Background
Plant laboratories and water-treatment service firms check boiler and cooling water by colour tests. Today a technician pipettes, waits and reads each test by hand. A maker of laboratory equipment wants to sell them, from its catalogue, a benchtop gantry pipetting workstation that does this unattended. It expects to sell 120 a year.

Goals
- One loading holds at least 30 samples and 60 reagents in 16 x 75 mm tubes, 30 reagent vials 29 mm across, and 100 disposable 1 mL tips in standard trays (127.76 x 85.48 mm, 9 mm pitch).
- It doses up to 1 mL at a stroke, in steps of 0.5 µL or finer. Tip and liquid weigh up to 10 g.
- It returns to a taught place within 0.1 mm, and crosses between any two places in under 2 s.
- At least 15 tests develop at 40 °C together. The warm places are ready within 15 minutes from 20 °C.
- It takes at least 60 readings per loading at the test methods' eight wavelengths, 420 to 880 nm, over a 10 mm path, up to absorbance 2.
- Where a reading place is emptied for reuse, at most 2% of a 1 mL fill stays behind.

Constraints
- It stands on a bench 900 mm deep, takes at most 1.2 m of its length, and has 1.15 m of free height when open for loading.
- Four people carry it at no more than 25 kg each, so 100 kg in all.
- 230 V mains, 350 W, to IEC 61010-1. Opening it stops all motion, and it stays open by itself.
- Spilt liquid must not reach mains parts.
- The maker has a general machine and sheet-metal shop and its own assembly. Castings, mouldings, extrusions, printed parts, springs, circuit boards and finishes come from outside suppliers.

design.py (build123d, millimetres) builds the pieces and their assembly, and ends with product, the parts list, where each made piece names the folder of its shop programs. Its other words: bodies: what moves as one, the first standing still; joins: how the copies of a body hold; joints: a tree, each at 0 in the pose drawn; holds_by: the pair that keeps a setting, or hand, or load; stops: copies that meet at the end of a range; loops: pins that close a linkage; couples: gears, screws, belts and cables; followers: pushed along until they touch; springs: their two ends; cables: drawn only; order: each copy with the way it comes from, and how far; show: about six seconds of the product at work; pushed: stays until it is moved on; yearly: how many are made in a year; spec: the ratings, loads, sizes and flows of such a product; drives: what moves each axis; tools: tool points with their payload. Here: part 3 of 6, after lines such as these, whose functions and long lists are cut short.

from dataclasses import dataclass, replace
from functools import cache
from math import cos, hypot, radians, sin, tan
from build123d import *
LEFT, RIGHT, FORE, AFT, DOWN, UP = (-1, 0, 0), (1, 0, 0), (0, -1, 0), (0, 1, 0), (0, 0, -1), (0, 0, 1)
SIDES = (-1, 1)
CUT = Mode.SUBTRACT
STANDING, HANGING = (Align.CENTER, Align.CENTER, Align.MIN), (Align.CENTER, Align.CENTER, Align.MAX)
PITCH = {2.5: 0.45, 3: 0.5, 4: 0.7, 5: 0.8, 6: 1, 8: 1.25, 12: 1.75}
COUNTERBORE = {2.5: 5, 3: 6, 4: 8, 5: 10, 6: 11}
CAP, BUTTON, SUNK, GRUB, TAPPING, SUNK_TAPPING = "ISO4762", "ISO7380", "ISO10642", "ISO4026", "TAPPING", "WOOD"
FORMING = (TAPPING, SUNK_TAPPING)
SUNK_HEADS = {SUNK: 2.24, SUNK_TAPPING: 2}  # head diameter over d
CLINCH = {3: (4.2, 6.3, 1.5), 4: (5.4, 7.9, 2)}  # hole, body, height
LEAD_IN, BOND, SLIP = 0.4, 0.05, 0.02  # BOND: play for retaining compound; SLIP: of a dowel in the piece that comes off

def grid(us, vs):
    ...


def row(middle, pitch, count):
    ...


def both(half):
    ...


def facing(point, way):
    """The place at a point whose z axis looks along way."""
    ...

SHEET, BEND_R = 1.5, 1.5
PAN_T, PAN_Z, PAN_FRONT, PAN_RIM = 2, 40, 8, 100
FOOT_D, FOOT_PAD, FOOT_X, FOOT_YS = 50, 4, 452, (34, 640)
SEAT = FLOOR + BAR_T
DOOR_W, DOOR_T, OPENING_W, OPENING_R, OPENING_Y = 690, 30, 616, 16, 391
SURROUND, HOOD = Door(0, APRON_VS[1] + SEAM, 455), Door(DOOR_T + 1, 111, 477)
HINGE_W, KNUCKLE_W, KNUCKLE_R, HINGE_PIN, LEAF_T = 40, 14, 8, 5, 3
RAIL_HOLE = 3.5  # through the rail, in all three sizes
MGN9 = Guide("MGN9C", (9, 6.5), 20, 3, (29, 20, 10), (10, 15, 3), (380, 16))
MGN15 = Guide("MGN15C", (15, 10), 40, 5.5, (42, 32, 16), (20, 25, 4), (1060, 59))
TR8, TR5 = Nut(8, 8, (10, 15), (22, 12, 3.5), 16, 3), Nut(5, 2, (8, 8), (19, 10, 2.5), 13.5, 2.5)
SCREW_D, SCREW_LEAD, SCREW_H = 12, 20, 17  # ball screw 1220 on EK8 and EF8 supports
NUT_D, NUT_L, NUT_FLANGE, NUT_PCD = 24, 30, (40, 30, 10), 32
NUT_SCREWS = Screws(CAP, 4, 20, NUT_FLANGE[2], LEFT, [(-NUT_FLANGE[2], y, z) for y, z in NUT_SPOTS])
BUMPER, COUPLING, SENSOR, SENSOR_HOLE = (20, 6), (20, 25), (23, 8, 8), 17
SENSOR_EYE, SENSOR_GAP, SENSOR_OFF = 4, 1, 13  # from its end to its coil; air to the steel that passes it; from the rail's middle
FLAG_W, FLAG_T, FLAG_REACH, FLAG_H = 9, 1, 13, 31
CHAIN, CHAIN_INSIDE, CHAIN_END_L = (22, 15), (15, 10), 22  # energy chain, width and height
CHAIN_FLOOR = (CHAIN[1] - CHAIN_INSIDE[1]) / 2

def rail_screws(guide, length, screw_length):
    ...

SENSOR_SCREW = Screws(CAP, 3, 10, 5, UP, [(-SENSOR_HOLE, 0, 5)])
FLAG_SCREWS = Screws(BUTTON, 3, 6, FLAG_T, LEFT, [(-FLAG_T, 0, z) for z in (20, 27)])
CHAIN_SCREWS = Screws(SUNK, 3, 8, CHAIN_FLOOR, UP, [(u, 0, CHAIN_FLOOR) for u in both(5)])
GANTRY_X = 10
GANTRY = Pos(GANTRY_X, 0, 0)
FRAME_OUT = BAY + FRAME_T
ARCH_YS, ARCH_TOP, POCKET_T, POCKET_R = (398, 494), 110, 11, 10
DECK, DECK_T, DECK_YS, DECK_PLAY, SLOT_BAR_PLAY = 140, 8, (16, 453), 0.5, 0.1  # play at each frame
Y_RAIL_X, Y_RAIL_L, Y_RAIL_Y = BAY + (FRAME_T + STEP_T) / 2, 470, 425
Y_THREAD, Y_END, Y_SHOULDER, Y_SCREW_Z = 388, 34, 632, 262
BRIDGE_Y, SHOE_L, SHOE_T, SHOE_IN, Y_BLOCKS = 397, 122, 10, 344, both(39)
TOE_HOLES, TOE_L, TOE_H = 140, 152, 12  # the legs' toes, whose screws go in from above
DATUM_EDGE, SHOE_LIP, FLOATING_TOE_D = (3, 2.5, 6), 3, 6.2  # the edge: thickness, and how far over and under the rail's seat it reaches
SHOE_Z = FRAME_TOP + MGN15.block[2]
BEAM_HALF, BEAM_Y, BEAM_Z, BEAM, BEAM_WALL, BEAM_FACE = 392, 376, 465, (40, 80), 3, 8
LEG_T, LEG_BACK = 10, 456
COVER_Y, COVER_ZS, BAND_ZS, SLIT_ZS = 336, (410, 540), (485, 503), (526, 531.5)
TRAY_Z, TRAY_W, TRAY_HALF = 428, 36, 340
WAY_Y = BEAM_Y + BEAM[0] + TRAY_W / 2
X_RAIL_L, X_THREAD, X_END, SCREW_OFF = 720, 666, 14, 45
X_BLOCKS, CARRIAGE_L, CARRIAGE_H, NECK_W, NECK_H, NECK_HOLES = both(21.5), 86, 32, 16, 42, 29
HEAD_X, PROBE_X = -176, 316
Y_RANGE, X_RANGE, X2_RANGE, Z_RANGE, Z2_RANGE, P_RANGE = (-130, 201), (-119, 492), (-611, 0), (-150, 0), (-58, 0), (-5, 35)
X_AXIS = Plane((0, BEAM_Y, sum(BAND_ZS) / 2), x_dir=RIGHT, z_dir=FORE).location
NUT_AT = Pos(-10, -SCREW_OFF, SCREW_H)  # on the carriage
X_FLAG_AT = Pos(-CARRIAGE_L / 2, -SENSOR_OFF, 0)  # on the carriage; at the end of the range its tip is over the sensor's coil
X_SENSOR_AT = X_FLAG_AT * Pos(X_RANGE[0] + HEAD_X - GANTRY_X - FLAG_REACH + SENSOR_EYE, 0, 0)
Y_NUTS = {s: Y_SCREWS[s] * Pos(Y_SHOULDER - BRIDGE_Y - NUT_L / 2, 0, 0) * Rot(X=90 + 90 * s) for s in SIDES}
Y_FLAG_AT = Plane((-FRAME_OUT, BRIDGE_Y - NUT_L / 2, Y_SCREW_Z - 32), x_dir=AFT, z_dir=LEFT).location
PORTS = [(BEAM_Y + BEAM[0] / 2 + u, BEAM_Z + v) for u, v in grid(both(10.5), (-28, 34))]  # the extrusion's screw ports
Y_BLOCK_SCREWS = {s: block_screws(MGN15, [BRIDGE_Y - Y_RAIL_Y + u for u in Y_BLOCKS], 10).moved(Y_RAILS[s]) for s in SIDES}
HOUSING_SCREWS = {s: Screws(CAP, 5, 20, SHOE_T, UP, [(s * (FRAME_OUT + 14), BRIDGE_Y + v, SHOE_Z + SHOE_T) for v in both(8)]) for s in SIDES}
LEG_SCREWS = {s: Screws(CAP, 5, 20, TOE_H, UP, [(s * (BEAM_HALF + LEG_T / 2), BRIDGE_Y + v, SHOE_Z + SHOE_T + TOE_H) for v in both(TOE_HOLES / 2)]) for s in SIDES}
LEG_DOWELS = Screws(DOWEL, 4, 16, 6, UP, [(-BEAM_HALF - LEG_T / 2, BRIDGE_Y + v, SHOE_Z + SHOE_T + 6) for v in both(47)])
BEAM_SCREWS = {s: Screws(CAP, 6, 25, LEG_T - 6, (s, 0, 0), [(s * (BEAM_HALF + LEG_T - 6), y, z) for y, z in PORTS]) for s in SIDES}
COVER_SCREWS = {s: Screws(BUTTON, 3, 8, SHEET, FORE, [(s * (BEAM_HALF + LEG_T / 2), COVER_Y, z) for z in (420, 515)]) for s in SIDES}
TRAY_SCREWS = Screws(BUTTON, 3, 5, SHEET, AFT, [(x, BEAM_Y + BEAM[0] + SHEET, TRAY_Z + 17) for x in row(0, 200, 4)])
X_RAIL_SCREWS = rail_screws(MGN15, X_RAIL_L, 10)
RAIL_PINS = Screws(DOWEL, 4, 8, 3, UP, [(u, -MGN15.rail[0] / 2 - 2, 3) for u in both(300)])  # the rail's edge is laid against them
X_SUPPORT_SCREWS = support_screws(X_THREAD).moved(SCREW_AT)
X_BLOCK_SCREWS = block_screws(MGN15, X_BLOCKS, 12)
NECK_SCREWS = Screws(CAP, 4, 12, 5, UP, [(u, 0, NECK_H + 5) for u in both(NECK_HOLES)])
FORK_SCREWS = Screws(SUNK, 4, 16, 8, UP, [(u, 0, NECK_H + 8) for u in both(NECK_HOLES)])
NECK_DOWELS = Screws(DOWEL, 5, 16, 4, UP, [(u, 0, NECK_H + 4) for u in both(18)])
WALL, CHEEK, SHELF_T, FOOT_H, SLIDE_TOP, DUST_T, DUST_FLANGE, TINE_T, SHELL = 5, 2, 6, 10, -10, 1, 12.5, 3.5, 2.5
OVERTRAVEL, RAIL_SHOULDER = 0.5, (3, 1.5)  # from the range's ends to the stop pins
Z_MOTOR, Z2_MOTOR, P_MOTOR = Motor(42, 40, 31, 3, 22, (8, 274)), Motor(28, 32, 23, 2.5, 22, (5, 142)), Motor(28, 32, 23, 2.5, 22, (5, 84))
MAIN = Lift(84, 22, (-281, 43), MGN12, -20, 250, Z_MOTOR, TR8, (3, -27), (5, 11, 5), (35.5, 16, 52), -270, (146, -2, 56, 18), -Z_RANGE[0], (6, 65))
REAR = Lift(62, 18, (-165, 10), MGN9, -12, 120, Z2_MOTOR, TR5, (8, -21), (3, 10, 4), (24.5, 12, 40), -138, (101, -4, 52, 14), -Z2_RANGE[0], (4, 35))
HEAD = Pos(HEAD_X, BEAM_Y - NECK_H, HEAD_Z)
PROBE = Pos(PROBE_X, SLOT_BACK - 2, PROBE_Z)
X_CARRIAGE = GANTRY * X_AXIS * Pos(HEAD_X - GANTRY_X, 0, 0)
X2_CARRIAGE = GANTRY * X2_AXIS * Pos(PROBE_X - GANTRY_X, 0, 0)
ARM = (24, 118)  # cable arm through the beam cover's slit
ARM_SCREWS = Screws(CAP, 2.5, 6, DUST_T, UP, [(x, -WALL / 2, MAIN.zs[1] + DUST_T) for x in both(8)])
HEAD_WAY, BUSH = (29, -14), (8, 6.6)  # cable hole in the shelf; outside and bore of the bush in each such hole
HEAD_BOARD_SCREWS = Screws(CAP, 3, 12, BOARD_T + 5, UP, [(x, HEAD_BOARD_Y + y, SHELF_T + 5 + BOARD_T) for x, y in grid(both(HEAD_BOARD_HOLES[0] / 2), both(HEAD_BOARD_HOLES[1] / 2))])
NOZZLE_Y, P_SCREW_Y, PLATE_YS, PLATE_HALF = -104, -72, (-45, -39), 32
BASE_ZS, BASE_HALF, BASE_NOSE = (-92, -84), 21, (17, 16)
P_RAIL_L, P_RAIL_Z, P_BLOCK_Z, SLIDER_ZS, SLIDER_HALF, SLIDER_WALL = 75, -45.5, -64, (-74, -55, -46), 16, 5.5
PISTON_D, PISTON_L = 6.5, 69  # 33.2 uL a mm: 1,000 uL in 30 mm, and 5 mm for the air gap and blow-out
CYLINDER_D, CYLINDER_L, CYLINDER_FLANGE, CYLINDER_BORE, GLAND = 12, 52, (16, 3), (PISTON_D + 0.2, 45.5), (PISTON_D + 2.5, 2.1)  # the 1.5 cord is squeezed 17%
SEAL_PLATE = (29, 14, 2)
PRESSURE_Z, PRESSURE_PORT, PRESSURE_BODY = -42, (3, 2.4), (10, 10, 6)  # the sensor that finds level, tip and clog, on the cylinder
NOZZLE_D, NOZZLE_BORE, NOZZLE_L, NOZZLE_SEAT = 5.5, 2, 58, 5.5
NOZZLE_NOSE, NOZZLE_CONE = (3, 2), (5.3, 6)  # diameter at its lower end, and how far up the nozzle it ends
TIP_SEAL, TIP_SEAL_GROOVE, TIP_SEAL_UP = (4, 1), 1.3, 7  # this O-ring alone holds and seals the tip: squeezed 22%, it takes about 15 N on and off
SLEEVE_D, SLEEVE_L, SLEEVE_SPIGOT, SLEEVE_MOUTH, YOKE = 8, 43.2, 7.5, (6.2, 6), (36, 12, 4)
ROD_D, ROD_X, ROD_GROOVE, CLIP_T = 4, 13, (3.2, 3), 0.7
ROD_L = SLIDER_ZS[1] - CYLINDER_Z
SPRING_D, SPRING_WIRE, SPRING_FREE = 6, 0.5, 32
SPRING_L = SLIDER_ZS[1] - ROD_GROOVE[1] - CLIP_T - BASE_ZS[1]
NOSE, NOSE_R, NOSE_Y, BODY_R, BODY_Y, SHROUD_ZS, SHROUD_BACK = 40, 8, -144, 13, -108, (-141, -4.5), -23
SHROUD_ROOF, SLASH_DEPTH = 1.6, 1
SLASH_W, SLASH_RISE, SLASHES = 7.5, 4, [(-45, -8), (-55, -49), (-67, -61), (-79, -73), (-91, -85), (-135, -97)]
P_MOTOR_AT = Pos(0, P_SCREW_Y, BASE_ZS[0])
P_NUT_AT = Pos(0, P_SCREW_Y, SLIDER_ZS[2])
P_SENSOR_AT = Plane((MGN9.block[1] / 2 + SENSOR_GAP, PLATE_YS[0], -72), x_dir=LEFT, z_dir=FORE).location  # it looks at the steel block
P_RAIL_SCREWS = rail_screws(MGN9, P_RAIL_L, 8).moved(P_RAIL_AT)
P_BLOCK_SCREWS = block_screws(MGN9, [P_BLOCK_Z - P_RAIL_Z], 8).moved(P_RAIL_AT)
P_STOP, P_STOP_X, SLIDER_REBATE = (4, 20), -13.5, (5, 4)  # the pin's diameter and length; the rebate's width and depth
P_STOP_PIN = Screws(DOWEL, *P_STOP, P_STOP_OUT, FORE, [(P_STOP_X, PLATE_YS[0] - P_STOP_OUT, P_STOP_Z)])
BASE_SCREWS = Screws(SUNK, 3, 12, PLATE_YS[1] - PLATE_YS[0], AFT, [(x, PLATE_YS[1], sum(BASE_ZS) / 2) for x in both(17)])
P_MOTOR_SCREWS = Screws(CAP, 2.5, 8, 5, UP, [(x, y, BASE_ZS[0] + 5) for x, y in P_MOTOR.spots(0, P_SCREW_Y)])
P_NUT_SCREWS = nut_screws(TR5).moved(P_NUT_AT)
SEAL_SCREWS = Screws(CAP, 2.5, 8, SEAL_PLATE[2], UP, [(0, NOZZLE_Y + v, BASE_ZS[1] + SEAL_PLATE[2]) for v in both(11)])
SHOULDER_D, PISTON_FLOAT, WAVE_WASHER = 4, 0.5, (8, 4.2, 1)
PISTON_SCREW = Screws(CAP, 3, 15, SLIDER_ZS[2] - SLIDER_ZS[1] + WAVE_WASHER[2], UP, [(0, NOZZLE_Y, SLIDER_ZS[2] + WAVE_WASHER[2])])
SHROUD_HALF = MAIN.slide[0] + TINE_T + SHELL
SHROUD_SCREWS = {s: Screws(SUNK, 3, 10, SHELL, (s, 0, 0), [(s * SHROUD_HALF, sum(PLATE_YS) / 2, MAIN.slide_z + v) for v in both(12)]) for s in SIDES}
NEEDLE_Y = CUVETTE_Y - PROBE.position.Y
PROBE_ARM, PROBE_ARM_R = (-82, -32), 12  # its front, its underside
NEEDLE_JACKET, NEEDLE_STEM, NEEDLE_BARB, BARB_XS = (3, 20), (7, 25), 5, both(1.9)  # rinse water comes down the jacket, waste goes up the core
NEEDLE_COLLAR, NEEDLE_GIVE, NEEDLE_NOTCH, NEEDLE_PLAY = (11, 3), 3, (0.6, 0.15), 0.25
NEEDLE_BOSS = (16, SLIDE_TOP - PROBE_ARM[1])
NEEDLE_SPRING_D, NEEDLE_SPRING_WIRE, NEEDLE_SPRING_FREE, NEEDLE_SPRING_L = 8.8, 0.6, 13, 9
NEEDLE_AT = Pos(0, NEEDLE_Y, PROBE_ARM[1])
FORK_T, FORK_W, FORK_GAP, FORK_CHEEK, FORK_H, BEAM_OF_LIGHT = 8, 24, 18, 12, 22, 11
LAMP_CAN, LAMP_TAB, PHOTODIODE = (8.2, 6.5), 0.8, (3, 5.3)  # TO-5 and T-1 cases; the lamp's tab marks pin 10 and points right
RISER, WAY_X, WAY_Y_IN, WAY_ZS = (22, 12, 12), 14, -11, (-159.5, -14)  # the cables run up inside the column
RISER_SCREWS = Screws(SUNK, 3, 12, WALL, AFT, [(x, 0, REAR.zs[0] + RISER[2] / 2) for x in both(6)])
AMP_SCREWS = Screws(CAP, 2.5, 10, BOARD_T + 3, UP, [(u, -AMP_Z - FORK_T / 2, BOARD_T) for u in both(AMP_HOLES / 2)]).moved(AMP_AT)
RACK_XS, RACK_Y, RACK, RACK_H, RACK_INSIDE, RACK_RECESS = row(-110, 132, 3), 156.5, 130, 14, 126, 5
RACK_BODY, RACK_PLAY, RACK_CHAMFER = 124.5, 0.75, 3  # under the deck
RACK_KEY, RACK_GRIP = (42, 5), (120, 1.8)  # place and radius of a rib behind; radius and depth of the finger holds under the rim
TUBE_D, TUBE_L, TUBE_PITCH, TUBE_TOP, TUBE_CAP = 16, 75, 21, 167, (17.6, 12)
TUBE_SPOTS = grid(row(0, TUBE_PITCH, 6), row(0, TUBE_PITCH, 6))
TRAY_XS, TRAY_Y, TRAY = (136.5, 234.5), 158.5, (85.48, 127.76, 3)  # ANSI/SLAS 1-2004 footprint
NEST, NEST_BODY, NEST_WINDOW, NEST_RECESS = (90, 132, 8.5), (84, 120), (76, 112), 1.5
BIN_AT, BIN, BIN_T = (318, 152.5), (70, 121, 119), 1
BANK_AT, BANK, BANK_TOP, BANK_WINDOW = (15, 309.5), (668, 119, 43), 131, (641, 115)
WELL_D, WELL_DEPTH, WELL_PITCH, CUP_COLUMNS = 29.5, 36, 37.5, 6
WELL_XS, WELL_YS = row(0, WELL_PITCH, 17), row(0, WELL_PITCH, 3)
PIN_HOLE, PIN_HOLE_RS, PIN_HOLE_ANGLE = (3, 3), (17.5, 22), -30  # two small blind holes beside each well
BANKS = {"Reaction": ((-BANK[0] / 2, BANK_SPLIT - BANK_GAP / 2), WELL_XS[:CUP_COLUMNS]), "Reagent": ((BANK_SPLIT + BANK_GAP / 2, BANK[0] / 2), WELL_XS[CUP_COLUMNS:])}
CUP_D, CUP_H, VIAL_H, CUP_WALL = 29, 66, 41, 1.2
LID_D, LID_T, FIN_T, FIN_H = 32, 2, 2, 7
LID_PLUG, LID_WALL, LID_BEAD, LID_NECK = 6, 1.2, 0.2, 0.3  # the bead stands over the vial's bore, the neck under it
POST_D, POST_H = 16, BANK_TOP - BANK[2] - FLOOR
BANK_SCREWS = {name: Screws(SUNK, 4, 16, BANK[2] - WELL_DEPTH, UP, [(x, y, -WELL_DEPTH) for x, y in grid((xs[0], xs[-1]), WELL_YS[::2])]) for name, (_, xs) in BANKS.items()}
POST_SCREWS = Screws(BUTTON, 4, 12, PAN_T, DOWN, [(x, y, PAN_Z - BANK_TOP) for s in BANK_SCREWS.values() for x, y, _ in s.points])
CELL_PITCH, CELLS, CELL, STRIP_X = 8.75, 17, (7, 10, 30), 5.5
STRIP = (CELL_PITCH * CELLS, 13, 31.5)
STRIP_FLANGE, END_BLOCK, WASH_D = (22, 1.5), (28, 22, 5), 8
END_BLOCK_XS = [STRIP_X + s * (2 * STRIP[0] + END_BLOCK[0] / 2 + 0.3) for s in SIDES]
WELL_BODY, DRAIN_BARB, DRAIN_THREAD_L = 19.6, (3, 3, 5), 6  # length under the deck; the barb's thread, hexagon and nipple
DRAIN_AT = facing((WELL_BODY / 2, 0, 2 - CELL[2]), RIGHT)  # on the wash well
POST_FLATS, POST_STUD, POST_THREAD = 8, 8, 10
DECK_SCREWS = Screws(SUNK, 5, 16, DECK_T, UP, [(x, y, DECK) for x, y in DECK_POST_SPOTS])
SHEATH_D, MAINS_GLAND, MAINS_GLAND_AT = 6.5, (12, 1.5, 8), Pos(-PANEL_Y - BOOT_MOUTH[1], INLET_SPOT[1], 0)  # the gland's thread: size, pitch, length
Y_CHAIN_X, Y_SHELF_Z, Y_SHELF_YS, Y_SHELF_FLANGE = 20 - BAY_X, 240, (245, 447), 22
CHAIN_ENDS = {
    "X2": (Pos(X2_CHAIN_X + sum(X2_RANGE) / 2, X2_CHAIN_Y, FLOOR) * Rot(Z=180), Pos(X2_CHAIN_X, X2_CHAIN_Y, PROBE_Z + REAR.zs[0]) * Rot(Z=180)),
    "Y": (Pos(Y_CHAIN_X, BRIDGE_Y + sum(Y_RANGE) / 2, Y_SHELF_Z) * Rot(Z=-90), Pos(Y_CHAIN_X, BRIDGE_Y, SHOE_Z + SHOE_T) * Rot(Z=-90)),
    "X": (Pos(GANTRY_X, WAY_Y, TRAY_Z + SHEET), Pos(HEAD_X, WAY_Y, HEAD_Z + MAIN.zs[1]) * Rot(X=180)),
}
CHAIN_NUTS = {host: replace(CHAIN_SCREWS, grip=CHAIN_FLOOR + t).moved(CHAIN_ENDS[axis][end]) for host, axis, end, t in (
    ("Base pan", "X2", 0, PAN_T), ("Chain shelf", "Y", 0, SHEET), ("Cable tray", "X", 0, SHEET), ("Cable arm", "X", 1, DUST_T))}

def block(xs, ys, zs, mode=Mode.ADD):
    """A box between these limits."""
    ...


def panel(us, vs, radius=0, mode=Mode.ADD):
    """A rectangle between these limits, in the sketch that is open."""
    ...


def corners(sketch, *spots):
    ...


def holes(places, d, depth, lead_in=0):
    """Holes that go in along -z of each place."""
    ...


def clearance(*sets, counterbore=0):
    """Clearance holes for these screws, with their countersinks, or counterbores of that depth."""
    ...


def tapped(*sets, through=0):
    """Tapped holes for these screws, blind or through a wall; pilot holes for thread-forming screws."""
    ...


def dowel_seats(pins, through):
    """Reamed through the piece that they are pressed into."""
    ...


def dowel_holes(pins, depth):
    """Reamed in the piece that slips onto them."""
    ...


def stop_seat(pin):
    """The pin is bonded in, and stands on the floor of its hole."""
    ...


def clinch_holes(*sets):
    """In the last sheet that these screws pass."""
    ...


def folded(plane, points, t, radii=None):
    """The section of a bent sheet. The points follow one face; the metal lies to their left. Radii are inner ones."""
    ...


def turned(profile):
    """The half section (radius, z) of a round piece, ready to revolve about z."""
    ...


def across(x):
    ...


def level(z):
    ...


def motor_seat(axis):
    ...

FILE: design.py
def make_shoe(side):
    sole, outer = side * (BEAM_HALF - 3), side * (BEAM_HALF + LEG_T + 3)
    with BuildPart() as shoe:
        with BuildSketch(level(SHOE_Z)) as plan:
            panel((side * SHOE_IN, outer), row(BRIDGE_Y, SHOE_L, 2), 2)
            panel((sole, outer), row(BRIDGE_Y, TOE_L, 2), 2)
            fillet(corners(plan, *grid([sole], row(BRIDGE_Y, SHOE_L, 2))), 5.5)
            if side < 0:  # for the Y chain's moving end
                panel((sole, Y_CHAIN_X - GANTRY_X - CHAIN[0] / 2), row(BRIDGE_Y, CHAIN_END_L + 6, 2), 2)
                fillet(corners(plan, *grid([outer], row(BRIDGE_Y, CHAIN_END_L + 6, 2))), 5.5)
        extrude(amount=SHOE_T)
        clearance(Y_BLOCK_SCREWS[side], counterbore=SHOE_T - Y_BLOCK_SCREWS[side].grip)
        clearance(HOUSING_SCREWS[side])
        tapped(LEG_SCREWS[side], through=SHOE_T)
        if side < 0:
            block((MGN15.block[1] / 2 - Y_RAIL_X, -SHOE_IN), row(BRIDGE_Y, SHOE_L - 4, 2), (SHOE_Z - SHOE_LIP, SHOE_Z))
            dowel_seats(LEG_DOWELS, SHOE_T)
            tapped(CHAIN_SCREWS.moved(GANTRY.inverse() * CHAIN_ENDS["Y"][1]), through=SHOE_T)
    return shoe.part


def nut_seat(place):
    holes([place * Rot(Y=-90)], NUT_D + 0.1, NUT_L, LEAD_IN)
    tapped(NUT_SCREWS.moved(place))


def make_nut_housing(side):
    with BuildPart() as housing:
        block([side * (FRAME_OUT + SCREW_H + u) for u in both(15)], row(BRIDGE_Y, NUT_L, 2), (Y_SCREW_Z - 36, SHOE_Z))
        nut_seat(Y_NUTS[side])
        tapped(HOUSING_SCREWS[side])
        if side < 0:
            tapped(FLAG_SCREWS.moved(Y_FLAG_AT))
    return housing.part


def make_leg(side):
    low, high, front = SHOE_Z + SHOE_T, COVER_ZS[1] - SHEET, COVER_Y + SHEET
    with BuildPart() as leg:
        with BuildSketch(across(side * BEAM_HALF)) as outline:
            panel((front, LEG_BACK), (low, high))
            panel(row(BRIDGE_Y, TOE_L, 2), (low, low + TOE_H))
            fillet(corners(outline, (front, high)), 3)
            fillet(corners(outline, *grid((front, LEG_BACK), [low + TOE_H])), 5.5)
            panel((front + 22, LEG_BACK - 22), (low + 24, COVER_ZS[0] - 4), POCKET_R, CUT)
            with Locations((WAY_Y, TRAY_Z + 16)):  # cable way
                Circle(10, mode=CUT)
        extrude(amount=side * LEG_T)
        clearance(BEAM_SCREWS[side], counterbore=LEG_T - BEAM_SCREWS[side].grip)
        tapped(COVER_SCREWS[side])
        if side < 0:
            clearance(LEG_SCREWS[side])
            dowel_holes(LEG_DOWELS, LEG_DOWELS.grip + 3)
            motor_seat(X_AXIS)
        else:
            holes(LEG_SCREWS[side].at(), FLOATING_TOE_D, TOE_H)
    return leg.part


def beam_section():
    """40 x 80 extrusion with a thick face for the rail and four M6 screw ports."""
    y0, y1, zs = BEAM_Y, BEAM_Y + BEAM[0], row(BEAM_Z, BEAM[1], 2)
    with BuildSketch() as section:
        panel((y0, y1), zs, 1)
        panel((y0 + BEAM_FACE - 2, y1 - BEAM_WALL - 1), (zs[0] + BEAM_WALL + 1, zs[1] - BEAM_WALL - 1), mode=CUT)
        for y, z in PORTS:
            panel(row(y, 12, 2), (zs[0] + 1, z + 6) if z < BEAM_Z else (z - 6, zs[1] - 1), 3)
        with Locations(*PORTS):
            Circle((6 - PITCH[6]) / 2, mode=CUT)
    return section.sketch


def make_beam():  # its ends are milled square to the rail's seat
    with BuildPart() as beam:
        extrude(Plane.YZ * beam_section(), BEAM_HALF, both=True)
        for s in BEAM_SCREWS.values():
            holes(s.at(s.grip), s.d, s.length - s.grip + 2)
        tapped(*(s.moved(X_AXIS) for s in (X_RAIL_SCREWS, X_SUPPORT_SCREWS, SENSOR_SCREW.moved(X_SENSOR_AT))))
        dowel_seats(RAIL_PINS.moved(X_AXIS), BEAM_FACE)
        tapped(TRAY_SCREWS)
    return beam.part


def make_beam_cover():
    reach = [x - GANTRY_X + HEAD_X for x in X_RANGE]
    with BuildPart() as cover:
        section = [(LEG_BACK, COVER_ZS[1]), (COVER_Y, COVER_ZS[1]), (COVER_Y, COVER_ZS[0]), (COVER_Y + 16, COVER_ZS[0])]
        extrude(folded(Plane.YZ, section, SHEET), BEAM_HALF + LEG_T, both=True)
        for s in SIDES:
            block((s * (BEAM_HALF - 1), s * (BEAM_HALF + LEG_T)), (COVER_Y, LEG_BACK), (COVER_ZS[0], COVER_ZS[0] + 4), CUT)
        with BuildSketch(Plane.XZ.offset(-COVER_Y)):
            for zs in (BAND_ZS, SLIT_ZS):
                panel((reach[0] - CARRIAGE_L / 2 - 4, reach[1] + CARRIAGE_L / 2 + 4), zs, 1.5)
        extrude(amount=-SHEET, mode=CUT)
        clearance(*COVER_SCREWS.values())
    return cover.part


def make_cable_tray():
    y = BEAM_Y + BEAM[0]
    with BuildPart() as tray:
        extrude(folded(Plane.YZ, [(y, TRAY_Z + 24), (y, TRAY_Z), (y + TRAY_W, TRAY_Z), (y + TRAY_W, TRAY_Z + 11)], SHEET), TRAY_HALF, both=True)
        clearance(TRAY_SCREWS)
        clinch_holes(CHAIN_NUTS["Cable tray"].moved(GANTRY.inverse()))
        with BuildSketch(level(TRAY_Z)):  # for the ties that hold the trailing cable
            with Locations(*grid((-50, -30), row(WAY_Y, 16, 2))):
                SlotOverall(6, 2.5)
        extrude(amount=SHEET, mode=CUT)
    return tray.part


@cache
def make_home_flag():  # steel, for the sensor that it passes over
    low = SENSOR[2] + SENSOR_GAP
    with BuildPart() as flag:
        extrude(folded(Plane.XZ, [(-FLAG_REACH, low), (0, low), (0, FLAG_H)], FLAG_T, [FLAG_T]), FLAG_W / 2, both=True)
        clearance(FLAG_SCREWS)
    return flag.part


@cache
def make_carriage():
    """Rides on two blocks of a screw axis and holds its ball nut; X and X2 share it."""
    u, top, near = NUT_AT.position.X, MGN15.block[2], -SCREW_OFF + NUT_FLANGE[0] / 2
    with BuildPart() as carriage:
        with BuildSketch(level(top)) as plan:
            panel(both(CARRIAGE_L / 2), both(18))
            panel((u, u + NUT_L), (-SCREW_OFF - 21, 0))
            fillet(corners(plan, (u + NUT_L, -18), (u, -18)), 4.5)
        extrude(amount=CARRIAGE_H - top)
        block((u, u + NUT_L), (-SCREW_OFF - 21, near + 0.5), (2, top))
        block(both(CARRIAGE_L / 2), both(NECK_W / 2), (CARRIAGE_H, NECK_H))
        clearance(X_BLOCK_SCREWS, counterbore=CARRIAGE_H - top - X_BLOCK_SCREWS.grip)
        nut_seat(NUT_AT)
        tapped(FORK_SCREWS, FLAG_SCREWS.moved(X_FLAG_AT))
        dowel_seats(NECK_DOWELS, NECK_H - top)
    return carriage.part

# ---------------------------------------------------------------- lifts
def make_column(lift):
    half, tongue, s = lift.width / 2, lift.width / 2 - SHELL - 0.2, lift.screws
    with BuildPart() as column:
        with BuildSketch(Plane.XZ) as back:
            panel(both(half), (lift.zs[0], lift.cap[1]))
            panel(both(tongue), lift.zs)
            fillet(corners(back, *grid(both(tongue), [lift.cap[1]])), 1.5)
        extrude(amount=WALL)
        for side in SIDES:
            block((side * (half - CHEEK), side * half), (-lift.depth, -WALL), (lift.zs[0], lift.cap[1]))
        edge = lift.rail_x + lift.guide.rail[0] / 2  # the rail is laid against a shoulder
        block((edge, edge + RAIL_SHOULDER[0]), (-WALL - RAIL_SHOULDER[1], -WALL), (SLIDE_TOP - lift.rail_l, SLIDE_TOP))
        tapped(s["rail"], through=WALL)
        clearance(s["shelf"], s["foot"])
        if lift == MAIN:
            clearance(NECK_SCREWS.moved(HEAD.inverse() * X_CARRIAGE))
            dowel_holes(NECK_DOWELS.moved(HEAD.inverse() * X_CARRIAGE), WALL)
            tapped(ARM_SCREWS)
        else:
            clearance(RISER_SCREWS)
            holes([facing((WAY_X, 0, z), AFT) for z in WAY_ZS], BUSH[0], WALL)
    return column.part


def make_shelf(lift):
    half, s = lift.width / 2 - SHELL, lift.screws
    with BuildPart() as shelf:
        with BuildSketch() as plan:
            panel(both(half), (14 - lift.cap[0], -WALL))
            fillet(plan.vertices().group_by(Axis.Y)[0], 8)
            panel(both(half - 15), (26 - lift.cap[0], -lift.motor.size - 18), 6, CUT)
        extrude(amount=SHELF_T)
        holes([Pos(*lift.screw, SHELF_T)], lift.motor.pilot + 0.1, SHELF_T, LEAD_IN)
        clearance(s["motor"], counterbore=SHELF_T - s["motor"].grip)
        tapped(s["shelf"], s["cap", -1], s["cap", 1])
        tapped(s["dust top"], s["sensor"], through=SHELF_T)
        stop_seat(s["top stop"])
        if lift == MAIN:
            tapped(HEAD_BOARD_SCREWS, through=SHELF_T)
            holes([Pos(*HEAD_WAY, SHELF_T)], BUSH[0], SHELF_T)
    return shelf.part


def make_lift_foot(lift):
    s = lift.screws
    with BuildPart() as foot:
        block(both(lift.slide[0]), (lift.dust_y + 2.5, -WALL), (lift.foot_z - FOOT_H, lift.foot_z))
        holes([Pos(*lift.screw, lift.foot_z)], lift.bearing[1] + BOND, lift.bearing[2], LEAD_IN)
        holes([Pos(*lift.screw, lift.foot_z)], lift.bearing[1] - 2.5, FOOT_H)
        tapped(s["foot"])
        tapped(s["dust foot"], through=FOOT_H)
        stop_seat(s["foot stop"])
        if lift == REAR:
            holes([Pos(WAY_X, WAY_Y_IN, lift.foot_z)], BUSH[0], FOOT_H)
    return foot.part


def make_dust_plate(lift):
    y, low, s = lift.dust_y, lift.foot_z - FOOT_H - DUST_T, lift.screws
    with BuildPart() as plate:
        section = [(y + DUST_T - DUST_FLANGE, -DUST_T), (y, -DUST_T), (y, low), (y + DUST_FLANGE, low)]
        extrude(folded(Plane.YZ, section, DUST_T, [DUST_T] * 2), lift.slide[0] - 0.5, both=True)
        clearance(s["dust top"], s["dust foot"])
    return plate.part


def make_slide(lift):
    s = lift.screws
    with BuildPart() as slide:
        block(both(lift.slide[0]), lift.slide_ys, (SLIDE_TOP - lift.slide[2], SLIDE_TOP))
        x, _, pad = s["target"].points[0]
        with BuildSketch(Plane.XZ.offset(-lift.slide_ys[1])):  # brings the target up to its sensor
            with Locations((x, SLIDE_TOP)):
                Trapezoid(19, pad - SLIDE_TOP, 15, align=(Align.CENTER, Align.MIN))
        extrude(amount=lift.slide[1])
        holes([lift.nut_at], lift.nut.body[0] + 0.1, lift.slide[2], LEAD_IN)
        clearance(s["block"], counterbore=lift.slide[1] - s["block"].grip)
        tapped(s["nut"], s["fork", -1], s["fork", 1], replace(s["target"], grip=0))
        holes(s["target"].at(), 4, 3, (SUNK_HEADS[SUNK] - 1) * 4 / 2)
    return slide.part


def make_cap(lift):
    depth, low, top, radius = lift.cap
    with BuildPart() as cap:
        for wall, z, mode in ((0, top, Mode.ADD), (SHELL, top - SHELL, CUT)):
            with BuildSketch(level(low)) as plan:
                panel(both(lift.width / 2 - wall), (wall - depth, 0))
                fillet(plan.vertices().group_by(Axis.Y)[0], radius - wall)
            extrude(amount=z - low, mode=mode)
        mouth = [e for e in cap.edges().group_by(Axis.Z)[0] if abs(e.center().X) < lift.width / 2 - SHELL + 0.1 and e.distance_to(plan.sketch) < 0.01]
        chamfer(mouth, 1.4)
        clearance(lift.screws["cap", -1], lift.screws["cap", 1])
    return cap.part


def make_cable_arm():
    with BuildPart() as arm:
        with BuildSketch(level(MAIN.zs[1])):
            panel(both(ARM[0] / 2), (-WALL - 1, ARM[1] - WALL - 1), 2)
            with Locations(*grid(both(6), [ARM[1] / 3])):
                SlotOverall(6, 2, rotation=90, mode=CUT)  # for a cable tie
        extrude(amount=DUST_T)
        clearance(ARM_SCREWS)
        clinch_holes(CHAIN_NUTS["Cable arm"].moved(HEAD.inverse()))
    return arm.part


# ---------------------------------------------------------------- pipette
def make_pipette_frame():  # its tines reach round the dust plate to the slide
    half, low = MAIN.slide[0] + TINE_T, SLIDE_TOP - MAIN.slide[2]
    with BuildPart() as frame:
        with BuildSketch(Plane.XZ.offset(-PLATE_YS[1])) as outline:
            panel(both(half), (low, -7))
            panel(both(PLATE_HALF), (BASE_ZS[0] - 2, low))
            fillet(corners(outline, *grid(both(PLATE_HALF), [low])), 6.5)
        extrude(amount=PLATE_YS[1] - PLATE_YS[0])
        for s in SIDES:
            block((s * MAIN.slide[0], s * half), (PLATE_YS[1], SHROUD_BACK), (low, -7))
            clearance(MAIN.screws["fork", s])
            tapped(SHROUD_SCREWS[s])
        tapped(P_RAIL_SCREWS, SENSOR_SCREW.moved(P_SENSOR_AT), through=PLATE_YS[1] - PLATE_YS[0])
        dowel_seats(P_STOP_PIN, PLATE_YS[1] - PLATE_YS[0])
        clearance(BASE_SCREWS)
    return frame.part


def make_pipette_base():
    thick = BASE_ZS[1] - BASE_ZS[0]
    with BuildPart() as base:
        with BuildSketch(level(BASE_ZS[0])):
            nose, waist = NOZZLE_Y - BASE_NOSE[1], NOZZLE_Y + 6
            Polygon((-BASE_HALF, PLATE_YS[0]), (-BASE_HALF, waist + 8), (-BASE_NOSE[0], waist), (-BASE_NOSE[0], nose),
                    (BASE_NOSE[0], nose), (BASE_NOSE[0], waist), (BASE_HALF, waist + 8), (BASE_HALF, PLATE_YS[0]), align=None)
        extrude(amount=thick)
        holes([P_MOTOR_AT * Rot(X=180)], P_MOTOR.pilot + 0.1, thick, LEAD_IN)
        holes([Pos(0, NOZZLE_Y, BASE_ZS[1])], CYLINDER_D + BOND, thick)
        holes([Pos(0, NOZZLE_Y, BASE_ZS[1])], CYLINDER_FLANGE[0] + 0.5, CYLINDER_FLANGE[1])
        holes([Pos(x, NOZZLE_Y, BASE_ZS[1]) for x in both(ROD_X)], ROD_D + 0.1, thick)
        clearance(P_MOTOR_SCREWS, counterbore=thick - P_MOTOR_SCREWS.grip)
        tapped(BASE_SCREWS)
        tapped(SEAL_SCREWS, through=thick)
    return base.part


def make_piston_slider():
    back = PLATE_YS[0] - MGN9.block[2]
    with BuildPart() as slider:
        block(both(SLIDER_HALF), (NOZZLE_Y - 6, back), SLIDER_ZS[1:])
        block(both(SLIDER_HALF), (back - SLIDER_WALL, back), SLIDER_ZS[:2])
        block(both(SLIDER_HALF), (back - SLIDER_REBATE[0], back), (SLIDER_ZS[2] - SLIDER_REBATE[1], SLIDER_ZS[2]), CUT)
        holes([P_NUT_AT], TR5.body[0] + 0.1, SLIDER_ZS[2] - SLIDER_ZS[1], LEAD_IN)
        holes(PISTON_SCREW.at(), SHOULDER_D + 2 * PISTON_FLOAT, PISTON_SCREW.grip)
        clearance(P_BLOCK_SCREWS)
        tapped(P_NUT_SCREWS, through=SLIDER_ZS[2] - SLIDER_ZS[1])
    return slider.part


def make_cylinder():  # z = 0 at its flange's top
    with BuildPart() as cylinder:
        Cylinder(CYLINDER_D / 2, CYLINDER_L, align=HANGING)
        Cylinder(CYLINDER_FLANGE[0] / 2, CYLINDER_FLANGE[1], align=HANGING)
        holes([Pos()], *CYLINDER_BORE)
        holes([Pos()], *GLAND)
        holes([Pos()], NOZZLE_BORE, CYLINDER_L)
        holes([facing((0, 0, -CYLINDER_L), DOWN)], NOZZLE_D, NOZZLE_SEAT)
        holes([facing((0, -CYLINDER_D / 2, PRESSURE_Z), FORE)], PRESSURE_PORT[0] + 2 * BOND, CYLINDER_D / 2)
    return cylinder.part


def make_piston():  # z = 0 at its top
    with BuildPart() as piston:
        Cylinder(PISTON_D / 2, PISTON_L, align=HANGING)
        chamfer(piston.edges().group_by(Axis.Z)[0], 0.5)
        tapped(replace(PISTON_SCREW, points=[(0, 0, PISTON_SCREW.grip)]))
    return piston.part


def make_seal_plate():
    with BuildPart() as plate:
        with BuildSketch(level(BASE_ZS[1])):
            with Locations((0, NOZZLE_Y)):
                SlotOverall(*SEAL_PLATE[:2], rotation=90)
                Circle(PISTON_D / 2 + 0.25, mode=CUT)
        extrude(amount=SEAL_PLATE[2])
        clearance(SEAL_SCREWS)
    return plate.part


def make_nozzle():  # z = 0 where it leaves the cylinder
    r, bore, spigot, root = NOZZLE_D / 2, NOZZLE_BORE / 2, (NOZZLE_D - BOND) / 2, TIP_SEAL[0] / 2
    low, high = row(TIP_SEAL_UP - NOZZLE_L, TIP_SEAL_GROOVE, 2)
    with BuildPart() as nozzle:
        revolve(turned([(bore, -NOZZLE_L), (NOZZLE_NOSE[0] / 2, -NOZZLE_L), (NOZZLE_CONE[0] / 2, NOZZLE_NOSE[1] - NOZZLE_L), (r, NOZZLE_CONE[1] - NOZZLE_L),
                        (r, low), (root, low), (root, high), (r, high), (r, -1), (spigot, -1),
                        (spigot, NOZZLE_SEAT - LEAD_IN), (spigot - LEAD_IN, NOZZLE_SEAT), (bore, NOZZLE_SEAT)]), Axis.Z)
    return nozzle.part


def make_ejector_sleeve():  # z = 0 at its shoulder
    with BuildPart() as sleeve:
        Cylinder(SLEEVE_D / 2, SLEEVE_L, align=HANGING)
        Cylinder((SLEEVE_SPIGOT - BOND) / 2, YOKE[2], align=STANDING)
        chamfer(sleeve.edges().group_by(Axis.Z)[-1], 0.2)
        holes([Pos(0, 0, YOKE[2])], NOZZLE_D + 0.2, SLEEVE_L + YOKE[2])
        holes([facing((0, 0, -SLEEVE_L), DOWN)], *SLEEVE_MOUTH)  # it passes over the O-ring
    return sleeve.part


def make_ejector_yoke():
    with BuildPart() as yoke:
        with BuildSketch():
            SlotOverall(*YOKE[:2])
            Circle(SLEEVE_SPIGOT / 2, mode=CUT)
            with Locations(*grid(both(ROD_X), [0])):
                Circle(3 / 2, mode=CUT)
        extrude(amount=YOKE[2])
    return yoke.part


@cache
def make_ejector_rod():  # z = 0 at its shoulder, M3 below; groove for DIN 6799 3.2
    r, groove, z = ROD_D / 2, ROD_GROOVE[0] / 2, ROD_L - ROD_GROOVE[1]
    with BuildPart() as rod:
        revolve(turned([(0, -4), (1.1, -4), (1.5, -3.6), (1.5, -1), (1.15, -1), (1.15, 0), (r, 0), (r, z - CLIP_T - 0.1), (groove, z - CLIP_T - 0.1),
                        (groove, z), (r, z), (r, ROD_L - 0.4), (r - 0.4, ROD_L), (0, ROD_L)]), Axis.Z)
        holes([facing((0, r, 5), AFT)], 1.5, ROD_D)  # for a tommy pin
    return rod.part


@cache
def make_ejector_spring():
    return make_ring(SPRING_D, SPRING_D - 2 * SPRING_WIRE, SPRING_L)


def make_shroud():
    """The pipette's cover: a narrow nose in front of a wide body, open below and behind."""
    with BuildPart() as shroud:
        for wall, top, mode in ((0, SHROUD_ZS[1], Mode.ADD), (SHELL, SHROUD_ZS[1] - SHROUD_ROOF, CUT)):
            nose, body = NOSE / 2 - wall, SHROUD_HALF - wall
            with BuildSketch(level(SHROUD_ZS[0])) as plan:
                panel(both(nose), (NOSE_Y + wall, SHROUD_BACK))
                panel(both(body), (BODY_Y + wall, SHROUD_BACK))
                fillet(corners(plan, *grid(both(nose), [NOSE_Y + wall])), NOSE_R - wall)
                fillet(corners(plan, *grid(both(body), [BODY_Y + wall])), BODY_R - wall)
                fillet(corners(plan, *grid(both(nose), [BODY_Y + wall])), 6 + wall)
            extrude(amount=top - SHROUD_ZS[0], mode=mode)
        block(both(SHROUD_HALF - SHELL), (PLATE_YS[1], 0), SHROUD_ZS, CUT)
        with BuildSketch(Plane.XZ.offset(-NOSE_Y)) as slashes:
            w = SLASH_W / 2
            for k, (low, high) in enumerate(SLASHES):
                under, over = SLASH_RISE * (k < len(SLASHES) - 1), SLASH_RISE * (k > 0)
                Polygon((-w, low + under), (w, low), (w, high), (-w, high + over), align=None)
            fillet(slashes.vertices(), 1.2)
        extrude(amount=-SLASH_DEPTH, mode=CUT)
        clearance(*SHROUD_SCREWS.values())
    return shroud.part


def make_probe_arm():
    half, plate = REAR.slide[0] + TINE_T, REAR.dust_y - 1.5
    with BuildPart() as arm:
        with BuildSketch(level(PROBE_ARM[1])) as plan:
            panel(both(half), (PROBE_ARM[0], plate))
            fillet(plan.vertices().group_by(Axis.Y)[0], PROBE_ARM_R)
        extrude(amount=SLIDE_TOP - PROBE_ARM[1])
        with BuildSketch(level(SLIDE_TOP)):
            panel(both(half - SHELL), (PROBE_ARM[0] + SHELL, plate - 2 * SHELL), PROBE_ARM_R - SHELL)
        extrude(amount=PROBE_ARM[1] - SLIDE_TOP + 5, mode=CUT)
        for s in SIDES:
            block((s * REAR.slide[0], s * half), (plate - 5, REAR.slide_ys[1] - 1), (SLIDE_TOP - REAR.slide[2], SLIDE_TOP))
            clearance(REAR.screws["fork", s])
        with Locations(NEEDLE_AT):
            Cylinder(NEEDLE_BOSS[0] / 2, NEEDLE_BOSS[1], align=STANDING)
        # from below: the needle's guide, its spring's seat, and the recess that stops its collar
        for d, depth in ((NEEDLE_STEM[0] + NEEDLE_PLAY, NEEDLE_BOSS[1]), (NEEDLE_SPRING_D + 2 * NEEDLE_PLAY, NEEDLE_SPRING_L), (NEEDLE_COLLAR[0] + 2 * NEEDLE_PLAY, NEEDLE_GIVE)):
            holes([NEEDLE_AT * Rot(X=180)], d, depth, LEAD_IN)
    return arm.part


def make_needle_spring():
    return make_ring(NEEDLE_SPRING_D, NEEDLE_SPRING_D - 2 * NEEDLE_SPRING_WIRE, NEEDLE_SPRING_L)


def make_photometer_fork():  # straddles the cuvettes under the deck
    z, reach, chain_end = REAR.zs[0], FORK_GAP / 2 + FORK_CHEEK, PROBE.inverse() * CHAIN_ENDS["X2"][1]
    with BuildPart() as fork:
        with BuildSketch(level(z)) as plan:
            panel(both(NECK_HOLES + 7), (-26, 0))
            panel(both(FORK_W / 2), (NEEDLE_Y - reach, 0))
            tail = row(chain_end.position.X, CHAIN_END_L + 4, 2)
            panel(tail, (-26, chain_end.position.Y + CHAIN[0] / 2), 2)
            fillet(corners(plan, *grid(both(FORK_W / 2), [-26]), *grid(tail, [0])), 4.5)
        extrude(amount=-FORK_T)
        block(both(RISER[0] / 2), (-WALL - RISER[1], -WALL), (z, z + RISER[2]))
        for s in SIDES:
            block(both(FORK_W / 2), (NEEDLE_Y + s * FORK_GAP / 2, NEEDLE_Y + s * reach), (z, z + FORK_H))
        for s, (d, _) in zip(SIDES, (LAMP_CAN, PHOTODIODE)):  # each looks through a black tunnel
            holes([facing((0, NEEDLE_Y + s * reach, z + BEAM_OF_LIGHT), (0, s, 0))], d + 2 * BOND, FORK_CHEEK)
        clearance(FORK_SCREWS.moved(PROBE.inverse() * X2_CARRIAGE))
        dowel_holes(NECK_DOWELS.moved(PROBE.inverse() * X2_CARRIAGE), FORK_T)
        tapped(CHAIN_SCREWS.moved(chain_end), through=FORK_T)
        tapped(RISER_SCREWS, AMP_SCREWS)
    return fork.part


# ---------------------------------------------------------------- stations
@cache
def rack_plan(size, radius, play=0):
    """A rounded square with the rib that lets a rack in one way round only."""
    x, r = RACK_KEY
    with BuildSketch(mode=Mode.PRIVATE) as plan:
        RectangleRounded(size, size, radius)
        with Locations((x, RACK_BODY / 2)):
            Circle(r)
        fillet([v for v in plan.vertices() if v.Y > 0 and abs(v.X - x) < r + 0.1], 8.5)
        if play:
            offset(amount=play)
    return plan.sketch


@cache
def make_tube_rack():  # z = 0 on the deck
    floor, waist = TUBE_TOP - TUBE_L - DECK, RACK - 1.5
    with BuildPart() as rack:
        for size, zs, radius in ((RACK_BODY, (floor - 4, 0), 5), (waist, (0, RACK_H / 2), 2), (RACK, (RACK_H / 2, RACK_H), 2)):
            with BuildSketch(level(zs[0])):
                add(rack_plan(size, radius))
                if size == waist:
                    with Locations(*grid([0], both(waist / 2 + RACK_GRIP[0] - RACK_GRIP[1]))):
                        Circle(RACK_GRIP[0], mode=CUT)
            extrude(amount=zs[1] - zs[0])
        chamfer(rack.edges().group_by(Axis.Z)[0], RACK_CHAMFER)
        with BuildSketch(level(RACK_H)):
            RectangleRounded(RACK_INSIDE, RACK_INSIDE, 4.5)
        extrude(amount=-RACK_RECESS, mode=CUT)
        holes([Pos(x, y, RACK_H - RACK_RECESS) for x, y in TUBE_SPOTS], TUBE_D + 0.5, RACK_H - RACK_RECESS - floor, LEAD_IN)
    return rack.part


@cache
def make_tip_nest():  # z = 0 on the deck
    with BuildPart() as nest:
        with BuildSketch():
            RectangleRounded(*NEST[:2], 3)
        extrude(amount=NEST[2])
        with BuildSketch():
            RectangleRounded(*NEST_BODY, 5)
        extrude(amount=-6)
        with BuildSketch(level(NEST[2])):
            RectangleRounded(TRAY[0] + 0.5, TRAY[1] + 0.5, 3.2)
        extrude(amount=-NEST_RECESS, mode=CUT)
        with BuildSketch():
            RectangleRounded(*NEST_WINDOW, 5.5)
        extrude(amount=NEST[2], both=True, mode=CUT)
    return nest.part


def make_bin_shell():
    y = BIN[1] / 2
    with BuildPart() as shell:
        extrude(folded(Plane.YZ, [(-y, BIN[2]), (-y, 0), (y, 0), (y, BIN[2])], BIN_T), BIN[0] / 2 - BIN_T, both=True)
    return shell.part


@cache
def make_bin_side():
    with BuildPart() as side:
        with BuildSketch(Plane.YZ) as outline:
            panel(both(BIN[1] / 2), (0, BIN[2]))
            fillet(outline.vertices().group_by(Axis.Y)[0], BEND_R + BIN_T)
        extrude(amount=BIN_T / 2, both=True)
    return side.part


def make_bank(name):  # the cups' bank is held at 40 C; z = 0 on its top
    ends, columns = BANKS[name]
    with BuildPart() as bank:
        with BuildSketch():
            panel(ends, both(BANK[1] / 2), 1)
        extrude(amount=-BANK[2])
        holes([Pos(x, y, 0) for x, y in grid(columns, WELL_YS)], WELL_D, WELL_DEPTH, LEAD_IN)
        beside = [Pos(x, y, 0) * Rot(Z=PIN_HOLE_ANGLE) * Pos(r, 0, 0) for x, y in grid(columns, WELL_YS) for r in PIN_HOLE_RS]
        holes([p for p in beside if p.position.X < ends[1] - PIN_HOLE[0]], *PIN_HOLE)  # none on the seam between the banks
        clearance(BANK_SCREWS[name])
    return bank.part


@cache
def make_bank_post():
    with BuildPart() as post:
        Cylinder(POST_D / 2, POST_H, align=STANDING)
        tapped(replace(POST_SCREWS, points=[(0, 0, -PAN_T)]), replace(POST_SCREWS, way=UP, points=[(0, 0, POST_H + PAN_T)]))
    return post.part


@cache
def make_vial_lid():  # z = 0 on the vial's rim
    bore, draft = CUP_D / 2 - CUP_WALL, 0.15
    neck = bore - LID_NECK
    with BuildPart() as lid:
        revolve(turned([(0, 0), (neck - LID_WALL, 0), (neck - LID_WALL + draft, -LID_PLUG), (neck - draft, -LID_PLUG), (bore + LID_BEAD, 2 - LID_PLUG),
                        (neck - draft / 3, 3.5 - LID_PLUG), (neck, 0), (LID_D / 2, 0), (LID_D / 2 - draft, LID_T), (0, LID_T)]), Axis.Z)
        fillet(lid.edges().filter_by(GeomType.CIRCLE).filter_by_position(Axis.Z, 0, 0).sort_by(SortBy.RADIUS)[:2], LID_NECK)
        with BuildSketch(Plane.YZ):
            with BuildLine():
                ThreePointArc((1.5 - LID_D / 2, LID_T), (0, LID_T + FIN_H), (LID_D / 2 - 1.5, LID_T))
                Line((1.5 - LID_D / 2, LID_T), (LID_D / 2 - 1.5, LID_T))
            make_face()
        extrude(amount=FIN_T, both=True)
        with BuildSketch(Plane.XZ):  # draft on the fin
            for s in SIDES:
                Polygon(*[(s * FIN_T / 2, LID_T), (s * LID_D, LID_T), (s * LID_D, LID_T + FIN_H), (s * (FIN_T / 2 - 0.25), LID_T + FIN_H)][::s], align=None)
        extrude(amount=LID_D, both=True, mode=CUT)
        fillet(lid.edges().filter_by(Axis.Y).filter_by_position(Axis.Z, LID_T, LID_T), 0.6)
    return lid.part


def make_end_block():  # the black block at each end of the cuvettes; z = 0 on the deck
    with BuildPart() as end:
        with BuildSketch(level(-STRIP_FLANGE[1])):
            RectangleRounded(*END_BLOCK[:2], 2)
        extrude(amount=END_BLOCK[2] + STRIP_FLANGE[1])
        with BuildSketch(level(-STRIP_FLANGE[1])):
            RectangleRounded(WELL_BODY, STRIP[1], 4.5)
        extrude(amount=STRIP_FLANGE[1] - STRIP[2])
    return end.part


def make_wash_well():  # the right block: the parked needle is rinsed in it while the waste pump draws on its drain
    x = PROBE_X - END_BLOCK_XS[1]
    with BuildPart() as well:
        add(make_end_block())
        holes([Pos(x, 0, END_BLOCK[2])], WASH_D, END_BLOCK[2] + CELL[2], LEAD_IN)
        holes([DRAIN_AT], DRAIN_BARB[0], WELL_BODY / 2 - x)
    return well.part


# ---------------------------------------------------------------- bought parts, to their catalogue sizes
@cache
def make_ring(outside, bore, height):
    with BuildPart() as ring:
        Cylinder(outside / 2, height, align=STANDING)
        if bore:
            holes([Pos(0, 0, height)], bore, height)
    return ring.part


@cache
def make_screw(kind, d, length):
    r = d / 2
    heads = {
        CAP: lambda h={2.5: 4.5, 3: 5.5, 4: 7, 5: 8.5, 6: 10}.get(d): [(r, 0), (h / 2, 0), (h / 2, 0.9 * d), (0.45 * h, d), (0, d)],
        BUTTON: lambda: [(r, 0), (0.95 * d, 0), (0.95 * d, 0.08 * d), (0.86 * d, 0.22 * d), (0.39 * d, 0.55 * d), (0, 0.55 * d)],
        **dict.fromkeys(SUNK_HEADS, lambda: [(r, r - SUNK_HEADS[kind] * r), (SUNK_HEADS[kind] * r, 0), (0, 0)]),
        GRUB: lambda: [(r, 0), (0, 0)],
        TAPPING: lambda: [(r, 0), (0.94 * d, 0), (0.94 * d, 0.48 * d), (0.64 * d, 0.83 * d), (0, 0.83 * d)],
    }
    head = heads[kind]()
    point = [(0.1 * d, -length), (r, 0.8 * d - length)] if kind in FORMING else [(0.77 * r, -length), (r, 0.12 * d - length)]
    with BuildPart() as screw:
        revolve(turned([(0, -length), *point, *head]), Axis.Z)
        with BuildSketch(level(head[-1][1])):
            RegularPolygon(d * (0.4 if kind == CAP else 0.25 if kind == GRUB else 0.3), 6, major_radius=False)
        extrude(amount=-0.4 * d, mode=CUT)
    return screw.part


@cache
def make_dowel(d, length):
    with BuildPart() as pin:
        Cylinder(d / 2, length, align=STANDING)
        chamfer(pin.edges().filter_by(GeomType.CIRCLE), d / 10)
    return pin.part


def make_shoulder_screw():
    """z = 0 under its head."""
    s = PISTON_SCREW
    with BuildPart() as screw:
        revolve(turned([(0, -s.length), (1.2, -s.length), (s.d / 2, 0.3 - s.length), (s.d / 2, -s.grip), (SHOULDER_D / 2, -s.grip), (SHOULDER_D / 2, 0),
                        (3.5, 0), (3.5, 3), (0, 3)]), Axis.Z)
        with BuildSketch(level(3)):
            RegularPolygon(1, 6, major_radius=False)
        extrude(amount=-2, mode=CUT)
    return screw.part


@cache
def make_hex_post(length):
    """z = 0 on its shoulder, the stud below."""
    with BuildPart() as post:
        with BuildSketch():
            RegularPolygon(POST_FLATS / 2, 6, major_radius=False)
        extrude(amount=length)
        Cylinder(DECK_SCREWS.d / 2, POST_STUD, align=HANGING)
        holes([Pos(0, 0, length)], DECK_SCREWS.d, POST_THREAD)
    return post.part


@cache
def make_chain_end():
    with BuildPart() as end:
        Box(CHAIN_END_L, *CHAIN, align=STANDING)
        block(both(CHAIN_END_L / 2), both(CHAIN_INSIDE[0] / 2), (CHAIN_FLOOR, CHAIN[1]), CUT)
        block((2 - CHAIN_END_L / 2, 5 - CHAIN_END_L / 2), both(CHAIN[0] / 2), (CHAIN_FLOOR, CHAIN_FLOOR + 1.5), CUT)  # for the tie that grips the cables
        clearance(CHAIN_SCREWS)
    return end.part


@cache
def make_nut(d, flats, height, sides=6):
    with BuildPart() as nut:
        with BuildSketch():
            RegularPolygon(flats / 2, sides, major_radius=False)
            Circle(d / 2, mode=CUT)
        extrude(amount=height)
    return nut.part


@cache
def make_clinch_nut(d):
    hole, body, height = CLINCH[d]
    with BuildPart() as nut:
        revolve(turned([(d / 2, -0.9), (hole / 2, -0.9), (hole / 2, 0), (body / 2, 0), (body / 2, height), (d / 2, height)]), Axis.Z)
    return nut.part


def make_nylon_insert_nut():
    with BuildPart() as nut:
        add(make_nut(4, 7, 3.2))
        revolve(turned([(2, 3.2), (3.3, 3.2), (2.8, 5), (2, 5)]), Axis.Z)
    return nut.part


def make_cable_gland():
    """z = 0 on its shoulder, the thread below."""
    r = MAINS_GLAND[0] / 2
    with BuildPart() as gland:
        with BuildSketch():
            RegularPolygon(7.5, 6, major_radius=False)
        extrude(amount=3.5)
        revolve(turned([(0, -MAINS_GLAND[2]), (r, -MAINS_GLAND[2]), (r, 5.5), (8.4, 5.5), (8.4, 16.5), (r, 22), (0, 22)]), Axis.Z)
        holes([Pos(0, 0, 22)], SHEATH_D + 0.1, 22 + MAINS_GLAND[2])
    return gland.part

def make_hinge_pin():
    with BuildPart() as pin:
        Cylinder(HINGE_PIN / 2, HINGE_W, align=STANDING)
        Cylinder(HINGE_PIN / 2 + 0.04, 10, align=STANDING)  # knurl
    return pin.part


@cache
def make_e_clip(groove, outside, t):
    """It opens toward +y."""
    with BuildPart() as clip:
        Cylinder(outside / 2, t, align=STANDING)
        holes([Pos(0, 0, t)], groove, t)
        block(both(0.425 * groove), (0, outside), (0, t), CUT)
    return clip.part


def make_buffer():
    with BuildPart() as buffer:
        Cone(4.2, 5, HOOD.off - DOOR_T, align=HANGING)
    return buffer.part


def make_o_ring(bore, cord):
    with BuildPart() as ring:
        Torus((bore + cord) / 2, cord / 2)
    return ring.part


def make_pressure_sensor():
    """Its body stands on z = 0, the port below."""
    with BuildPart() as sensor:
        Box(*PRESSURE_BODY, align=STANDING)
        Cylinder(PRESSURE_PORT[0] / 2, PRESSURE_PORT[1], align=HANGING)
        holes([Pos()], 1.2, PRESSURE_PORT[1])
    return sensor.part


def bearing_rings(bore, outside, width):
    split = bore + 0.32 * (outside - bore)
    return make_ring(split, bore, width), make_ring(outside, split + 0.1, width)


@cache
def make_foot():
    r = FOOT_D / 2
    with BuildPart() as foot:
        revolve(turned([(0, FOOT_PAD), (r, FOOT_PAD), (r, 8), (r - 1.5, 9.5), (9, 21), (9, 25), (6, 25), (6, SEAT + 3), (0, SEAT + 3)]), Axis.Z)
    return foot.part


@cache
def make_rail(guide, length):
    with BuildPart() as rail:
        block(both(length / 2), both(guide.rail[0] / 2), (0, guide.rail[1]))
        for s in SIDES:  # ball tracks
            block(both(length / 2), (s * (guide.rail[0] / 2 - 0.8), s * guide.rail[0]), (guide.rail[1] - 3, guide.rail[1] - 1.5), CUT)
        screws = rail_screws(guide, length, 8)
        holes(screws.at(), RAIL_HOLE, guide.seat)
        holes(screws.at(guide.seat - guide.rail[1]), COUNTERBORE[screws.d], guide.rail[1] - guide.seat)
    return rail.part


@cache
def make_guide_block(guide):
    length, width, top = guide.block
    w, h = guide.rail[0] / 2 + 0.05, guide.rail[1] + 0.05
    with BuildPart() as runner:
        block(both(length / 2), both(width / 2 - 0.4), (top / 4, top - 0.4))
        block(both(length / 2 - 5), both(width / 2), (top / 4, top))
        block(both(length / 2), both(w), (0, h), CUT)
        for s in SIDES:
            block(both(length / 2), (s * (w - 0.8), s * w), (h - 3, h - 1.6))
        holes([Pos(u, v, top) for u, v in grid(both(guide.holes[0] / 2), both(guide.holes[1] / 2))], 3, guide.holes[2])
    return runner.part


@cache
def make_stator(motor):
    """Mounting face on z = 0, shaft toward +z."""
    with BuildPart() as stator:
        for zs, corner in (((-8, 0), 0.08), ((8 - motor.length, -8), 0.15), ((-motor.length, 8 - motor.length), 0.08)):
            with BuildSketch(level(zs[0])) as plan:
                Rectangle(motor.size, motor.size)
                chamfer(plan.vertices(), round(corner * motor.size))
            extrude(amount=zs[1] - zs[0])
        if motor.encoder:
            with BuildSketch(level(-motor.length)):
                RectangleRounded(motor.size - 2, motor.size - 2, 6)
            extrude(amount=-motor.encoder)
        Cylinder(motor.pilot / 2, 2, align=STANDING)
        holes([Pos(0, 0, 2)], motor.shaft[0] + 0.1, 9)
        holes([Pos(0, 0, -6.9)], motor.size / 2 + 0.4, motor.length - 13.8)
        holes([Pos(u, v, 0) for u, v in motor.spots()], motor.thread, motor_thread(motor))
    return stator.part


def motor_thread(motor):
    return 1.5 * motor.thread + 1
